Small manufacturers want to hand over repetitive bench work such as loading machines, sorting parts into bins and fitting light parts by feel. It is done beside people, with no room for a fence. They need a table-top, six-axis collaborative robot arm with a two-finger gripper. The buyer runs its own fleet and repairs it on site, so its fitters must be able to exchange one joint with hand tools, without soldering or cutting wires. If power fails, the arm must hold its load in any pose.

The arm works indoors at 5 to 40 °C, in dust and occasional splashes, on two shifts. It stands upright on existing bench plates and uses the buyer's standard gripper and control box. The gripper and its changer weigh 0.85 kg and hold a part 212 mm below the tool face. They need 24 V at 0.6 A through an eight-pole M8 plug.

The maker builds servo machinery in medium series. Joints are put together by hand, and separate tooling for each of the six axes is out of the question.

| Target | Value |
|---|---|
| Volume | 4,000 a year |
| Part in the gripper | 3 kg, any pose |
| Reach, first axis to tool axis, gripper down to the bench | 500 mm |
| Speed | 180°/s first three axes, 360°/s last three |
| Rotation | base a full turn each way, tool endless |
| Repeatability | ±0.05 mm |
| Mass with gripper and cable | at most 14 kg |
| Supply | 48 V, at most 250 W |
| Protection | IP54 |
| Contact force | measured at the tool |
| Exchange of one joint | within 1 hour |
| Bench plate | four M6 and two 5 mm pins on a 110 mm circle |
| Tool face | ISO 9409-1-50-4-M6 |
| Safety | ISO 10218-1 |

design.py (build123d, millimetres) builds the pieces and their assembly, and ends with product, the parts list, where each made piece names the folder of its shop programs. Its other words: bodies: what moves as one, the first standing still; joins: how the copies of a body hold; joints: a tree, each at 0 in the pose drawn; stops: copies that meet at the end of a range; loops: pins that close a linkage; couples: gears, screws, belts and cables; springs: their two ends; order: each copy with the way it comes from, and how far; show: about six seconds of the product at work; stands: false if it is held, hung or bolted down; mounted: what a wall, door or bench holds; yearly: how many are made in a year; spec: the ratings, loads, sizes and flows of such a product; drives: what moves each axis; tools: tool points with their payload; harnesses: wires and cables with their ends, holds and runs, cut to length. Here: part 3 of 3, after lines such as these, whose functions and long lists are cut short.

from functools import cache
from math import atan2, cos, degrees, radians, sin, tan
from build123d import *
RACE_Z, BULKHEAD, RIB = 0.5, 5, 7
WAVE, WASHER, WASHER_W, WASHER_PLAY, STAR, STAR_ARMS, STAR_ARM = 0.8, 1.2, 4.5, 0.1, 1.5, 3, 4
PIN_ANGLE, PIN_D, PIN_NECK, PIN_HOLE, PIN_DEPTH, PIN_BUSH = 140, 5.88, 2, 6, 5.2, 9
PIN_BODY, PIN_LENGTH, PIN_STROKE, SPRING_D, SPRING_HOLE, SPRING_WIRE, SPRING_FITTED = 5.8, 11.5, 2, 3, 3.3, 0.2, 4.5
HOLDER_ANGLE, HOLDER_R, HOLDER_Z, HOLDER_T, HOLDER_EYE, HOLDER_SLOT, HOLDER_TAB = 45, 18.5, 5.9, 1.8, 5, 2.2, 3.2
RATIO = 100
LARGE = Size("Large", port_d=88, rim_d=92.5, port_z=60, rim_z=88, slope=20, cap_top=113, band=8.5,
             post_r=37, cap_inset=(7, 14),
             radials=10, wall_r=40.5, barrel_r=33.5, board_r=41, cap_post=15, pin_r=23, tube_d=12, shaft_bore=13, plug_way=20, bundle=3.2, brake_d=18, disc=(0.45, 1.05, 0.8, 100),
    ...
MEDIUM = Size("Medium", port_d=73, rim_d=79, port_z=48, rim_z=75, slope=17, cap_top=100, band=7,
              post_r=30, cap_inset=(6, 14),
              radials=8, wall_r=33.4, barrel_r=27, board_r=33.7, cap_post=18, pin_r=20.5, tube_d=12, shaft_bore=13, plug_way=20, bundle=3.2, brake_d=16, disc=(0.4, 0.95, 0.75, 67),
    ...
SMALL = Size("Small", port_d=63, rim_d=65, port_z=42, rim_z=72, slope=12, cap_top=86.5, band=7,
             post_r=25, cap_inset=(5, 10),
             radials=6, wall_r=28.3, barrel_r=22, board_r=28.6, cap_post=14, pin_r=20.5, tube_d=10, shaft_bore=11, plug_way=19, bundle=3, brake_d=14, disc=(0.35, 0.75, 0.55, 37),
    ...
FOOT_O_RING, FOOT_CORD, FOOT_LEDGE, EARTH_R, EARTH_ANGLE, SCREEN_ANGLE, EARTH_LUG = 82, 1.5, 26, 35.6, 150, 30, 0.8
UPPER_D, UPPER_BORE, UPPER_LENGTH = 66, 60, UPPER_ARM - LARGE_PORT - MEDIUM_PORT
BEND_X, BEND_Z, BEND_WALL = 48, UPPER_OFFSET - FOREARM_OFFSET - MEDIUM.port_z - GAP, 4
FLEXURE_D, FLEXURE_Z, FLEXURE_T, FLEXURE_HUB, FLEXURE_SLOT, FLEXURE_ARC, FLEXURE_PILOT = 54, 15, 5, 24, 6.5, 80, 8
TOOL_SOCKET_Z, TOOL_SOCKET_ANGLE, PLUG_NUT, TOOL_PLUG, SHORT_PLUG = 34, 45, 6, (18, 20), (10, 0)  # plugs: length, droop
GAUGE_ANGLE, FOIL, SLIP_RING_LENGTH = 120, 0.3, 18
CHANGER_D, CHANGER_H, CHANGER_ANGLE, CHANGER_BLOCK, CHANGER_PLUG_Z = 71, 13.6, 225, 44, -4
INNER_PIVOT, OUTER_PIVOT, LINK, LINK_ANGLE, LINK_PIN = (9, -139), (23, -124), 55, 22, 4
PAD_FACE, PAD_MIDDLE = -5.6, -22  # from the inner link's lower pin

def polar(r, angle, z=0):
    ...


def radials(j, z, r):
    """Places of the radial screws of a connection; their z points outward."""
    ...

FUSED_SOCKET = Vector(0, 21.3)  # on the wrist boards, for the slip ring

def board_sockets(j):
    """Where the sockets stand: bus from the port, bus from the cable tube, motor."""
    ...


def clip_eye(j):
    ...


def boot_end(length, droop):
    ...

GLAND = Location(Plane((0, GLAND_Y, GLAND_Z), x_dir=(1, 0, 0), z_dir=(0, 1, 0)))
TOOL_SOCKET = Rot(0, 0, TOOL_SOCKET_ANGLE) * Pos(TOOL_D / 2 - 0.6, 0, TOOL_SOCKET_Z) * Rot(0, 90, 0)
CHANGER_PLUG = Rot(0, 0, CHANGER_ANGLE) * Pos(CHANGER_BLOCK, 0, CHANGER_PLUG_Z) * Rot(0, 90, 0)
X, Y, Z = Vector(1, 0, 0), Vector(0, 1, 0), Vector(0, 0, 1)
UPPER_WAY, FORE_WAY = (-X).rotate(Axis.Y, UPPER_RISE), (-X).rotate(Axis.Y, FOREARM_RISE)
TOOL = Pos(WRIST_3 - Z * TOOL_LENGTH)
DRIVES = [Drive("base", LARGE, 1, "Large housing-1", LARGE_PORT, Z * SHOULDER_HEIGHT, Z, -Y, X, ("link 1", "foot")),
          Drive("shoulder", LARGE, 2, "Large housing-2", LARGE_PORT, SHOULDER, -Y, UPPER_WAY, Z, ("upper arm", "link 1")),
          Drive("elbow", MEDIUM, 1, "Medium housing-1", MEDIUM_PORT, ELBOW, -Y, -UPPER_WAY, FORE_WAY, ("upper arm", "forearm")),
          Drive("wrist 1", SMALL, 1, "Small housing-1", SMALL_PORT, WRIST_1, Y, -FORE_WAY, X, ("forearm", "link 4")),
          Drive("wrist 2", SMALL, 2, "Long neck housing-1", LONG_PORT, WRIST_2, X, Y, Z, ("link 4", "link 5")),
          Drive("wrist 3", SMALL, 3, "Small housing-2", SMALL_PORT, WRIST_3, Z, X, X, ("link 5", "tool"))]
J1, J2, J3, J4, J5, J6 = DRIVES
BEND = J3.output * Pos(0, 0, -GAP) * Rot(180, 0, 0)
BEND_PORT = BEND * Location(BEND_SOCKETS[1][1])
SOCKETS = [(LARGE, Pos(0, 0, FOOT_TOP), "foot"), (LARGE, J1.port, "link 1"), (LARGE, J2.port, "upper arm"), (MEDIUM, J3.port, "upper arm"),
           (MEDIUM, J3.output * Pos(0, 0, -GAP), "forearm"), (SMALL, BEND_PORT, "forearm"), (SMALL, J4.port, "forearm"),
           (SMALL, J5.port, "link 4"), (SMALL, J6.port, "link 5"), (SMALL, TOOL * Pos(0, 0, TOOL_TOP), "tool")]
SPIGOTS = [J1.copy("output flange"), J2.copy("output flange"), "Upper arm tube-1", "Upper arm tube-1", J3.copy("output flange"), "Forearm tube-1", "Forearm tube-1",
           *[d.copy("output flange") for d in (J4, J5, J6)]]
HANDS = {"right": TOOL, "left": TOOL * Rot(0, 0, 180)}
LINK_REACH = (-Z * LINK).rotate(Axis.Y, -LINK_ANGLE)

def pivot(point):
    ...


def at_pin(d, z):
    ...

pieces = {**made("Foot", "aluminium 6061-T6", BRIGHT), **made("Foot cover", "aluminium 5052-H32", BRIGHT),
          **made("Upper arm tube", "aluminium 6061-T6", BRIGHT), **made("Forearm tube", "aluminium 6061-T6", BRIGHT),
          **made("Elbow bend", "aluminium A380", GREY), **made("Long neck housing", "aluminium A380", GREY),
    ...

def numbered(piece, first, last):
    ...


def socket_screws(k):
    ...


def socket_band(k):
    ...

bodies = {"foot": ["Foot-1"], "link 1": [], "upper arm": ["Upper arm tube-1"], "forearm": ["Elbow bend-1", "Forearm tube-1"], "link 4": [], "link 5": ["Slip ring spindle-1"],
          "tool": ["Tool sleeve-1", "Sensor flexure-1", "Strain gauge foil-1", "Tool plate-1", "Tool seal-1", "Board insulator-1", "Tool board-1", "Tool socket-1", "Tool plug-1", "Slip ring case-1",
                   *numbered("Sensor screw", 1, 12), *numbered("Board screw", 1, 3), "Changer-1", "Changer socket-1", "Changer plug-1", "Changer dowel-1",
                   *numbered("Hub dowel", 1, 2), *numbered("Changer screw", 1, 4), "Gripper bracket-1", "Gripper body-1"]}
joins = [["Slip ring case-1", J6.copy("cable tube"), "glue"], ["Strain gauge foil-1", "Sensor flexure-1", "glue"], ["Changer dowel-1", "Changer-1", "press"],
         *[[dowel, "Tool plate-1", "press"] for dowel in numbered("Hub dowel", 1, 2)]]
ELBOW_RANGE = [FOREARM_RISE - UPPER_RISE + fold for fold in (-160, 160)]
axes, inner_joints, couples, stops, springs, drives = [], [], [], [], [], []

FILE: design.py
for k, (_, _, link) in enumerate(SOCKETS):
    bodies[link] += [socket_band(k), f"Index pin-{k + 1}", *socket_screws(k)]
    joins.append([f"Index pin-{k + 1}", SPIGOTS[k], "press"])

for d in DRIVES:
    j, c, rotor, brake, star = d.size, d.copy, f"{d.name} rotor", f"{d.name} brake pin", f"{d.name} brake star"
    pin, spring, solenoid, plunger, holder, bush = (d.common(piece)[0] for piece in ("Brake pin", "Brake spring", "Solenoid", "Solenoid plunger", "Cable holder", "Brake pin bush"))
    inners, outers, seat = d.copies("motor bearing inner", 2), d.copies("motor bearing outer", 2), at_pin(d, j.plate_top - PIN_DEPTH).position
    bodies[d.link] += [d.housing, *map(c, ("cap", "gasket", "output bearing outer", "circular spline", "O ring", "lip seal", "bearing wave spring", "stator", "rear plate", "bore retaining ring", "drive board")),
                       *outers, *d.copies("gear screw", j.gear_screws[0]), *d.copies("board standoff", 3), *d.copies("cap standoff", 3), *d.common("Cap screw", 3), spring, solenoid, holder,
                       bush, c("wire clip"), *d.common("Holder screw", 2), *d.common("Holder nut", 2)]
    bodies[d.output_link] += [*map(c, ("output flange", "cable tube", "cover ring", "output bearing inner", "flexspline", "nose seal", "output encoder ring")),
                              *d.copies("flange screw", j.flange_screws[0]), *d.common("Flange dowel", 2), *d.common("Ring screw")]
    bodies[rotor] = [*map(c, ("motor shaft", "rotor", "wave generator", "circlip", "shaft retaining ring", "brake spacer", "brake disc spring", "brake nut", "motor encoder ring")), *inners, *d.copies("friction washer", 2)]
    bodies[brake], bodies[star] = [pin, plunger], [c("brake star")]
    joins += [[c("stator"), d.housing, "glue"], [c("lip seal"), d.housing, "press"], [c("nose seal"), c("flexspline"), "press"], [c("wire clip"), d.housing, "glue"],
              *[[copy, c("motor shaft"), "press"] for copy in inners], [c("rotor"), c("motor shaft"), "glue"], [c("circlip"), c("motor shaft"), "snap"],
              [c("shaft retaining ring"), c("motor shaft"), "snap"], [c("bore retaining ring"), c("rear plate"), "snap"],
              [c("motor encoder ring"), c("motor shaft"), "glue"], [bush, c("rear plate"), "press"], *[[nut, c("drive board"), "press"] for nut in d.common("Holder nut", 2)],
              *[[copy, c("output flange"), "press"] for copy in (c("cable tube"), *d.common("Flange dowel", 2))],
              [solenoid, c("drive board"), "solder"], [c("gasket"), c("cap"), "glue"]]
    parent, child = sorted((d.link, d.output_link), key=list(bodies).index)
    axes.append({"name": d.name, "type": "hinge", "on": parent, "moves": child, "at": d.at(0, 0, RACE_Z + j.race_w / 2), "axis": d.axis, **({} if d is J6 else {"range": ELBOW_RANGE if d is J3 else [-360, 360]})})
    # The brakes stand released, as on a powered arm. The keyed washers run dry (friction 0.3) and turn the star with the shaft; caught by the pin, it slips at
    # the set 0.68, 0.41 and 0.21 Nm. With a fifth less, the joints still hold 54, 33 and 17 Nm; with a fifth more, and back-driven at an efficiency of 0.7, the gears see 117, 70 and 36 Nm
    inner_joints += [{"name": rotor, "type": "hinge", "on": d.link, "moves": rotor, "at": d.at(0, 0, j.stack_z), "axis": d.axis if child == d.output_link else -d.axis},
                     {"name": brake, "type": "slide", "on": d.link, "moves": brake, "at": seat, "axis": d.axis, "range": [0, PIN_STROKE], "holds_by": [solenoid, plunger]},
                     {"name": star, "type": "hinge", "on": rotor, "moves": star, "at": d.at(0, 0, j.brake_z + WASHER + STAR / 2), "axis": d.axis,
                      "holds_by": [d.copies("friction washer", 2)[1], c("brake star")]}]
    couples.append({"follows": rotor, "drive": d.name, "ratio": -RATIO, "between": [c("wave generator"), c("flexspline")], "unit": True})
    stops += [{"joint": brake, "at": end, "between": [plunger, solenoid]} for end in (0, PIN_STROKE)]
    springs.append({"copy": spring, "from": [d.link, seat], "to": [brake, seat + d.axis * SPRING_FITTED]})
    drives.append({"joint": d.name, "by": [c("stator"), c("rotor")], "rated": j.rated, "peak": j.peak, "speed": j.speed, "brake": True})

GRIP_RANGE = [-25.5, 47]  # shut to 110 mm
finger_joints, loops = [], []
for k, (side, hand) in enumerate(HANDS.items(), 1):
    inner, outer, finger, axis = f"{side} inner link", f"{side} outer link", f"{side} finger", -hand.y_axis.direction
    bodies.update({inner: [f"Inner link-{k}", *numbered("Link cover", 3 * k - 2, 3 * k - 1)], outer: [f"Outer link-{k}", f"Link guard-{k}", f"Link cover-{3 * k}"],
                   finger: [f"Finger-{k}", f"Finger pad-{k}"]})
    finger_joints += [{"name": "grip" if k == 1 else inner, "type": "hinge", "on": "tool", "moves": inner, "at": (hand * pivot(INNER_PIVOT)).position, "axis": axis, "range": GRIP_RANGE},
                      {"name": outer, "type": "hinge", "on": "tool", "moves": outer, "at": (hand * pivot(OUTER_PIVOT)).position, "axis": axis},
                      {"name": finger, "type": "hinge", "on": inner, "moves": finger, "at": (hand * pivot(INNER_PIVOT) * Pos(LINK_REACH)).position, "axis": axis}]
    loops.append({"between": [outer, finger], "at": (hand * pivot(OUTER_PIVOT) * Pos(LINK_REACH)).position, "axis": axis})
couples.append({"follows": "left inner link", "drive": "grip", "ratio": 1, "between": ["Inner link-2", "Inner link-1"], "unit": True})
# The gripper holds without power by its lead screw, not by a brake
drives.append({"joint": "grip", "by": ["Gripper body-1", "Inner link-1"], "rated": 4, "peak": 4.4, "speed": 70, "brake": True})

# ---------------------------------------------------------------- order of assembly


def put(copies, way, travel=130):
    return {"put": [copies] if isinstance(copies, str) else copies, "from": way, "travel": travel}


def press_pin(k):
    return put(f"Index pin-{k + 1}", SOCKETS[k][1].x_axis.direction, 12)


def pinned_tube(name, tube):
    return {"group": name, "steps": [{"put": [tube]}, *[press_pin(k) for k, spigot in enumerate(SPIGOTS) if spigot == tube]]}


def joint_group(d):
    """Both bearings are pressed on the shaft, the rear one with its plate. The shaft slides into the housing on a mandrel; front bearing and rotor clear the stator by 0.5 or more.
    With the pin in the star, the clutch is run in, its nut is set on a torque gauge and locked with wicking thread locker, and then the code ring is bonded to its shoulder.
    The gear unit comes in mesh, and goes over the slowly turning cam. The output ring is set on a feeler gauge over its reader."""
    j, c, rear, front = d.size, d.copy, d.axis, -d.axis
    bearings, washers = [list(pair) for pair in zip(d.copies("motor bearing inner", 2), d.copies("motor bearing outer", 2))], d.copies("friction washer", 2)
    return {"group": d.name, "steps": [
        {"put": [d.housing]}, put(c("lip seal"), rear), put(c("bearing wave spring"), rear), put(c("stator"), rear),
        {"group": f"{d.name} shaft", "steps": [
            {"put": [c("motor shaft")]}, put(c("rotor"), rear, 60), put(bearings[0], front, 40),
            {"group": f"{d.name} plate", "steps": [{"put": [c("rear plate")]}, put(d.common("Brake pin bush"), rear, 20), put(bearings[1], front, 20), put(c("bore retaining ring"), front, 20)]},
            put(f"@{d.name} plate", rear, 40), put(c("shaft retaining ring"), rear, 40)]},
        put(f"@{d.name} shaft", rear), put(d.copies("board standoff", 3), rear),
        *[put(copy, rear, 70) for copy in (d.common("Brake spring"), d.common("Brake pin"), c("brake spacer"), washers[0], c("brake star"), washers[1],
                                           c("brake disc spring"), c("brake nut"), c("motor encoder ring"))],
        *[put(c(piece), front, 60) for piece in ("wave generator", "circlip", "O ring")],
        {"group": f"{d.name} gear", "steps": [{"put": [*map(c, ("output bearing outer", "output bearing inner", "circular spline", "flexspline"))]}, put(c("nose seal"), rear, 30)]},
        put(f"@{d.name} gear", front, 60), put(d.copies("gear screw", j.gear_screws[0]), front, 50),
        {"group": f"{d.name} flange", "steps": [{"put": [c("output flange")]}, put(d.common("Flange dowel", 2), rear, 20), press_pin(SPIGOTS.index(c("output flange"))),
                                                put(c("cable tube"), rear, 30), put(c("cover ring"), rear)]},
        put(f"@{d.name} flange", front), put(d.copies("flange screw", j.flange_screws[0]), front, 40),
        {"group": f"{d.name} board", "steps": [{"put": [c("drive board")]}, put(d.common("Holder nut", 2), front, 20), put(d.common("Solenoid") + d.common("Solenoid plunger"), rear, 20)]},
        put(f"@{d.name} board", rear, 60), put(c("output encoder ring"), rear, 40), put(d.common("Ring screw"), -d.to_port, 50),
        *([put(["Slip ring case-1", "Slip ring spindle-1"], rear, 40)] if d is J6 else []),
        put(d.common("Cable holder"), rear, 40), put(d.common("Holder screw", 2), rear, 40), put(d.copies("cap standoff", 3), rear, 40)]}


def connect(k, what, way):
    """Closes connection k: the next unit, radial screws, and the band stretched over them. At a port, the bus plug is drawn up endwise through the open notch, and only then is the clip bonded.
    To part the joint later, the plug goes back beside the clip."""
    j, face, _ = SOCKETS[k]
    clips = [put(d.copy("wire clip"), d.axis, 40) for d in DRIVES if d.port is face]
    screws = [put(screw, (face * place).z_axis.direction, 12) for screw, place in zip(socket_screws(k), radials(j, 0, 0))]
    return [put(what, way, 40), *screws, {"put": [socket_band(k)], "in_place": "threaded"}, *clips]


def close(d):
    return [{"group": f"{d.name} cap", "steps": [{"put": [d.copy("cap")]}, put(d.copy("gasket"), -d.axis, 45)]},
            put(f"@{d.name} cap", d.axis, 45), put(d.common("Cap screw", 3), d.axis, 35)]


GRIPPER_PARTS = ["Gripper bracket-1", "Gripper body-1", *numbered("Link cover", 1, 6),
                 *[f"{piece}-{k}" for piece in ("Inner link", "Outer link", "Link guard", "Finger", "Finger pad") for k in (1, 2)]]

# The earth screws come out again to take their lugs once the base cable is in
order = [{"put": ["Foot-1"]}, put("Cable gland-1", Y, 30), put(numbered("Earth screw", 1, 2), -Z, 40),
         joint_group(J1), *connect(0, "@base", Z),
         joint_group(J2), *connect(1, "@shoulder", -Y), pinned_tube("upper tube", "Upper arm tube-1"), *connect(2, "@upper tube", UPPER_WAY),
         joint_group(J3), *connect(3, "@elbow", UPPER_WAY), *connect(4, "Elbow bend-1", Y),
         pinned_tube("forearm tube", "Forearm tube-1"), *connect(5, "@forearm tube", FORE_WAY),
         joint_group(J4), *connect(6, "@wrist 1", FORE_WAY),
         joint_group(J5), *connect(7, "@wrist 2", -Y),
         joint_group(J6), *connect(8, "@wrist 3", -X),
         {"group": "tool flange", "steps": [
             {"put": ["Sensor flexure-1"]}, put("Strain gauge foil-1", Z, 20), put("Tool sleeve-1", Z, 40), put(numbered("Sensor screw", 1, 6), -Z, 30),
             {"group": "tool plate", "steps": [{"put": ["Tool plate-1"]}, put(numbered("Hub dowel", 1, 2), Z, 20), put("Tool seal-1", Z, 20)]},
             put("@tool plate", -Z, 30), put(numbered("Sensor screw", 7, 12), Z, 50), put("Board insulator-1", Z, 40),
             put("Tool board-1", Z, 40), put(numbered("Board screw", 1, 3), Z, 40), put("Tool socket-1", polar(1, TOOL_SOCKET_ANGLE), 20)]},
         *connect(9, "@tool flange", -Z),
         *[step for d in DRIVES for step in close(d)],
         put("Foot O ring-1", -Z, 20), put("Foot cover-1", -Z, 20), put(numbered("Cover screw", 1, 4), -Z, 20),
         {"group": "changer", "steps": [{"put": ["Changer-1", "Changer socket-1"]}, put("Changer dowel-1", Z, 20)]},
         put("@changer", -Z, 30), put(numbered("Changer screw", 1, 4), -Z, 30), put(GRIPPER_PARTS, -Z, 30),
         put("Tool plug-1", polar(1, TOOL_SOCKET_ANGLE), 20), put("Changer plug-1", polar(1, CHANGER_ANGLE), 20)]

# ---------------------------------------------------------------- wiring

# Supply and stop circuit
#   48 V, 5.2 A: from the control box through the base cable, then from board to board. The box limits that current and burns braking
#     energy. Its stop button slows the arm, then opens the 48 V contactor: all drives lose power and all brake pins spring in.
#     Two wires and two 3 A contacts carry each pole as far as wrist 3; there a 1 A fuse guards the slip ring and the tool board.
#   The earth core and the drain wire of the cable's screens each end on a screw in the foot, on a face masked from the anodising.
#   12 V, 0.6 A, 5 V, 0.15 A and twice 3.3 V, 0.1 A: four step-down converters on each drive board, for gate driver and brake, the encoders, the controller and the monitor.
#   The monitor reads the output encoder, three phase currents, bus voltage and temperature, and reports to the box by its own transceiver. Both processors
#     check that the currents add up to nothing, which shows a faulty sensor. Each has a switch in the 12 V of gate driver and brake, opens it
#     if a limit is passed or the other falls silent, and reads that supply back.
#   24 V, 0.6 A and 3.3 V: made on the tool board, for the gripper, and for the force sensor.
#   Each motor: three half bridges of 100 V on its drive board, with a two-way current sensor in each phase, by its own leads to J3.
#   Each brake solenoid and both encoder readers: soldered to that board; Q7 frees the brake with 12 V while the motor
#     rocks the star off the pin, then holds it off at half duty.
#   Force sensor: the tool board's converter, by the gauge leads. Gripper: the tool board, by socket leads and tool cable.
LEAD_ARCH, PORT_LEAD, EYE_Z = 14.5, 24, HOLDER_Z + HOLDER_T


def socket(d, ref, **more):
    return {"board": d.copy("drive board"), "ref": ref, **more}


def lead(copy, at, out, row, pitch):
    return {"on": copy, "by": "lead", "at": at, "out": out, "row": row, "pitch": pitch}


def in_tool(r, angle, z):
    return TOOL.position + polar(r, angle, z)


def port_arch(d):
    """Between the board's port socket and the clip on the wall."""
    return d.at((board_sockets(d.size)[0].X + clip_eye(d.size).X) / 2, clip_eye(d.size).Y / 2, d.size.board_top + LEAD_ARCH)


def port_way(d):
    """From the clip down the notches and out through the window."""
    j = d.size
    return [d.at(j.barrel_r + 3.5, clip_eye(j).Y / 4, j.barrel_top + 2), d.at(j.wall_r + 5, 0, j.port_z)]


def from_port(d, length):
    return [PORT_LEAD, port_arch(d), f"{d.name} clip", length, *port_way(d)]


def to_port(d):
    return [*port_way(d)[::-1], f"{d.name} clip", PORT_LEAD, port_arch(d)]


def clip(d):
    """It takes twist and pull off the port plug."""
    return {f"{d.name} clip": {"by": d.copy("wire clip"), "at": d.at(*clip_eye(d.size)), "along": d.axis, "after": d.copy("wire clip")}}


def mouth(d):
    return d.at(0, 0, d.size.flange_z)


def eye(d):
    """The tie on the cable holder: the wires twist between it and the next unit."""
    return {"tie": d.common("Cable holder")[0], "at": d.at(0, 0, d.size.board_top + EYE_Z + HOLDER_TAB / 2), "along": d.axis}


def arch(d):
    return d.at(0, board_sockets(d.size)[1].Y / 2, d.size.board_top + LEAD_ARCH + 1)


def bus_wires(pins, size, amps):
    """Power and the RS-485 pair, in fine-stranded torsion wire. Six pins carry the power twice. A and B are twisted together from plug to plug, with a lay of 15 mm."""
    each = pins // 2 - 1
    cores = [*[("+48V", f"{size} PTFE flex red", amps / each)] * each, *[("GND", f"{size} PTFE flex black", amps / each)] * each,
             ("A", "AWG28 PTFE flex twisted pair white", 0.05), ("B", "AWG28 PTFE flex twisted pair black", 0.05)]
    return [[net, f"in.{k}", f"out.{k}", wire, load] for k, (net, wire, load) in enumerate(cores, 1)]


def board_fitted(d):
    return d.copies("cap standoff", 3)[-1]


def sleeved(*via):
    return {"via": list(via), "cover": "braid"}


def bus(name, after, start, way, end, wires, **holds):
    """From one hold to the other, a slack braided sleeve keeps the wires off the metal. They lie loose in it, so that each twists by itself."""
    runs = [["in", *way, "out"]]
    if holds:
        first, *_, last = (k for k, step in enumerate(way) if isinstance(step, str))
        runs = [["in", *way[:first + 1]], sleeved(*way[first:last + 1]), [*way[last:], "out"]]
    return {"name": name, "after": after, "ends": {"in": start, "out": end}, "holds": holds, "runs": runs, "wires": wires}


def port_plug(d, k):
    """The plug that parts two units: it passes port and notches whole, and goes in once connection k is closed."""
    return socket(d, "J1", after=socket_band(k))


def motor_leads(d, length, size, amps):
    j = d.size
    y, notch, z = board_sockets(j)[2].Y, 2.5 - j.board_r, j.barrel_top - 4
    return {"name": f"{d.name.capitalize()} motor leads", "after": d.copy("stator"),
            "ends": {"motor": lead(d.copy("stator"), d.at(0, 2 - j.stator_d / 2, z), -d.frame.y_axis.direction, d.to_port, 2),
                     "drive": socket(d, "J3", after=board_fitted(d))},
            "runs": [["motor", length, d.at(0, notch, j.barrel_top + 3), d.at(0, notch, j.board_top + 7), d.at(0, (y + notch) / 2, j.board_top + (14 if j is SMALL else 20)), "drive"]],
            "wires": [[phase, f"motor.{k}", f"drive.{k}", f"{size} silicone {colour}", amps] for k, (phase, colour) in enumerate(zip("UVW", ("yellow", "blue", "brown")), 1)]}


def lug(screw, angle):
    return {"on": screw, "by": "ring M4", "at": polar(EARTH_R, angle, FOOT_LEDGE), "out": polar(-1, angle), "row": -Z, **THREADED}


THREADED = {"fitted_in_place": True}
BASE_CORES = [("+48V", "red", 2.6), ("+48V", "orange", 2.6), ("GND", "black", 2.6), ("GND", "blue", 2.6), ("A", "white 0.14 mm2", 0.05), ("B", "brown 0.14 mm2", 0.05),
              ("PE", "green-yellow 0.75 mm2", 0), ("SCREEN", "grey", 0)]
# The M8 socket's pins 1 to 8
TOOL_CORES = [("TA", "white", 0.05), ("TB", "brown", 0.05), ("DI1", "green", 0.01), ("DI0", "yellow", 0.01), ("+24V", "grey", 0.6), ("DO1", "pink", 0.1), ("DO0", "blue", 0.1), ("GND", "red", 0.6)]
GAUGE_CORES = zip(("EXC", "S0", "S1", "S2", "S3", "S4", "S5", "MID", "GND"), ("red", "white", "yellow", "green", "blue", "brown", "grey", "orange", "black"))
TOOL_WIRES = bus_wires(4, "AWG28", 0.4)
TOOL_BOOT, CHANGER_BOOT = TOOL * TOOL_SOCKET * Pos(0, 0, 1.5) * boot_end(*TOOL_PLUG), TOOL * CHANGER_PLUG * boot_end(*SHORT_PLUG)
# Radius, angle and height of the tool cable: down from the plug, once round the changer, and out in a loop to its socket
WRAP_R = CHANGER_D / 2 + 2.7
TOOL_DROP = [(59, 41, 16), (54, 27, 1), (45, 5, -10)]
TOOL_WRAP = [(WRAP_R, angle, z) for angle, z in ((335, -13), (300, -16), (265, -15), (225, -14), (190, -12), (155, -9), (120, -7), (85, -5), (50, -3), (15, -3), (335, -6))]
TOOL_LOOP = [(42, 295, -10), (56, 268, -11), (70, 251, -9), (73, 239, -7), (66, 229, -5)]

harnesses = [
    # The cable goes on for 6 m to its plug at the control box
    {"name": "Base cable", "after": socket_band(0),
     "ends": {"box": {"by": "open", "at": GLAND.position + Y * 65, "out": -Y}, "in": {"by": "strip", "at": GLAND.position - Y * 30, "along": -Y}, "out": socket(J1, "J2", **THREADED),
              "earth": lug("Earth screw-1", EARTH_ANGLE), "screen": lug("Earth screw-2", SCREEN_ANGLE)},
     "holds": {"gland": {"by": "Cable gland-1", "at": GLAND.position + Y * 15, "along": -Y}, "eye": eye(J1)},
     "runs": [["box", 50, "gland", 45, "in"], sleeved("in", 202, Vector(0, 8, 26), mouth(J1), "eye"), ["eye", 29, arch(J1), "out"],
              ["in", 42, Vector(-6, 10, 19), "earth"], ["in", 42, Vector(6, 10, 19), "screen"]],
     "cables": [{"kind": "8x0.34 screened hybrid cable, with a foil-screened twisted pair and a drain wire", "d": 7.8, "from": "box", "to": "in",
                 "cores": [[net, str(k), str(k), colour, amps] for k, (net, colour, amps) in enumerate(BASE_CORES, 1)]}],
     "wires": [*bus_wires(6, "AWG22", 5.2), ["PE", "in.7", "earth.1", "0.75 mm2 green-yellow"], ["SCREEN", "in.8", "screen.1", "AWG22 grey"]]},
    bus("Shoulder bus", socket_band(1), socket(J1, "J1"), [*from_port(J1, 153), mouth(J2), "eye", 28, arch(J2)], socket(J2, "J2", **THREADED), bus_wires(6, "AWG24", 5.2),
        eye=eye(J2), **clip(J1)),
    bus("Upper arm bus", socket_band(2), socket(J2, "J1"), [*from_port(J2, 125), "wall", 130, *to_port(J3)], {**port_plug(J3, 3), "keyed": "red housing"}, bus_wires(6, "AWG24", 5.2),
        wall={"by": "tape", "on": "Upper arm tube-1", "at": (J2.port * Pos(UPPER_BORE / 2 - 2, 0, UPPER_LENGTH / 2)).position, "along": UPPER_WAY}, **clip(J2), **clip(J3)),
    bus("Forearm bus", socket_band(5), socket(J3, "J2", **THREADED), [28, arch(J3), "eye", 340, mouth(J3), (BEND * Pos(10, 0, BEND_Z - 9)).position, BEND_PORT.position, *to_port(J4)],
        port_plug(J4, 6), bus_wires(6, "AWG24", 5.2), eye=eye(J3), **clip(J4)),
    *[bus(f"{outer.name.capitalize()} bus", socket_band(k), socket(inner, "J2", **THREADED), [25, arch(inner), "eye", length, mouth(inner), *to_port(outer)],
          port_plug(outer, k), bus_wires(6, "AWG26", amps), eye=eye(inner), **clip(outer)) for inner, outer, k, length, amps in ((J4, J5, 7, 142, 4.4), (J5, J6, 8, 123, 2.4))],
    bus("Slip ring leads", board_fitted(J6), lead("Slip ring spindle-1", J6.at(0, 0, SMALL.board_top + EYE_Z), Z, X, 1.3), [31, J6.at(FUSED_SOCKET.X / 2, FUSED_SOCKET.Y / 2, SMALL.board_top + LEAD_ARCH)],
        socket(J6, "J4"), [["+48V>FUSED", *TOOL_WIRES[0][1:]], *TOOL_WIRES[1:]]),
    bus("Tool bus", board_fitted(J6), lead("Slip ring case-1", J6.at(0, 0, SMALL.tube_top - SLIP_RING_LENGTH), -Z, X, 1.3),
        [122, mouth(J6), in_tool(7, 10, 38), in_tool(18, 350, 37), in_tool(19, 325, 35), in_tool(10, 310, 33)], {"board": "Tool board-1", "ref": "J1"}, TOOL_WIRES),
    *[motor_leads(d, *{LARGE: (64, "AWG22", 5), MEDIUM: (64, "AWG22", 2.5), SMALL: (55, "AWG24", 2)}[d.size]) for d in DRIVES],
    {"name": "Gauge leads", "after": "Board screw-3",
     "ends": {"foil": lead("Strain gauge foil-1", in_tool(15, GAUGE_ANGLE, FLEXURE_Z + FLEXURE_T + FOIL), Z, polar(1, GAUGE_ANGLE + 90), 0.65), "board": {"board": "Tool board-1", "ref": "J3", **THREADED}},
     "runs": [["foil", 34, in_tool(14, GAUGE_ANGLE, 33), in_tool(14, 148, 39), "board"]],
     "wires": [[net, f"foil.{k}", f"board.{k}", f"AWG32 PTFE {colour}", 0.03] for k, (net, colour) in enumerate(GAUGE_CORES, 1)]},
    {"name": "Socket leads", "after": "Tool socket-1",
     "ends": {"socket": lead("Tool socket-1", (TOOL * TOOL_SOCKET * Pos(0, 0, -7)).position, polar(-1, TOOL_SOCKET_ANGLE), polar(1, TOOL_SOCKET_ANGLE - 90), 0.85),
              "board": {"board": "Tool board-1", "ref": "J2", **THREADED}},
     "runs": [["socket", 19, "board"]],
     "wires": [[net, f"socket.{k}", f"board.{k}", f"AWG28 PTFE {colour}", amps] for k, (net, colour, amps) in enumerate(TOOL_CORES, 1)]},
    {"name": "Tool cable",
     "ends": {end: {"on": f"{end} socket-1", "drawn": f"{end} plug-1", "by": "M8 8", "at": boot.position, "out": boot.z_axis.direction} for end, boot in (("Tool", TOOL_BOOT), ("Changer", CHANGER_BOOT))},
     "runs": [["Tool", 466, *[in_tool(*point) for point in TOOL_DROP + TOOL_WRAP + TOOL_LOOP], "Changer"]],
     "cables": [{"kind": "8x0.14 robot cable", "d": 4.7, "from": "Tool", "to": "Changer", "cores": [[net, str(k), str(k), colour, amps] for k, (net, colour, amps) in enumerate(TOOL_CORES, 1)]}]}]

product = {
    "name": "Six-axis collaborative robot arm, 3 kg, with two-finger gripper",
    "yearly": 4000,
    "pieces": pieces, "bodies": bodies, "joins": joins, "joints": axes + finger_joints + inner_joints,
    "couples": couples, "loops": loops, "stops": stops, "springs": springs, "drives": drives, "order": order, "harnesses": harnesses,
    # The 3 kg act between the finger pads, on top of the gripper's 0.85 kg; with the gripper level they take over the rated
    # torque but under the peak. Held there without end, in any pose, a part may weigh 1.8 kg; the controller keeps to this limit of load against offset
    "tools": [{"on": "Gripper body-1", "at": TOOL.position + Z * (INNER_PIVOT[1] + LINK_REACH.Z + PAD_MIDDLE), "payload_kg": 3}],
    "show": [{"move": {"shoulder": 5, "elbow": -2, "wrist 1": 3, "grip": 30}, "seconds": 0.9},
             {"move": {"grip": -14}, "seconds": 0.7},
             {"move": {"shoulder": -25, "elbow": 15, "wrist 1": -10}, "seconds": 0.9},
             {"move": {"base": -95, "wrist 2": 35, "wrist 3": 180}, "seconds": 1.4},
             {"move": {"shoulder": -20, "elbow": 38, "wrist 1": 18, "wrist 2": 0}, "seconds": 0.9},
             {"move": {"grip": 30}, "seconds": 0.7},
             {"move": {"base": 0, "shoulder": 0, "elbow": 0, "wrist 1": 0, "wrist 3": 0, "grip": 0}, "seconds": 1.4}],
    "stands": False, "mounted": ["Foot-1"],
    # 11.2 kg for the arm with its cable, 0.85 kg for changer and gripper
    "spec": {"grams": 12050, "volts": 48, "watts": 250, "ip": 54, "mates": [["Foot-1", "PCD 110"], ["Tool plate-1", "PCD 50"]]},
}
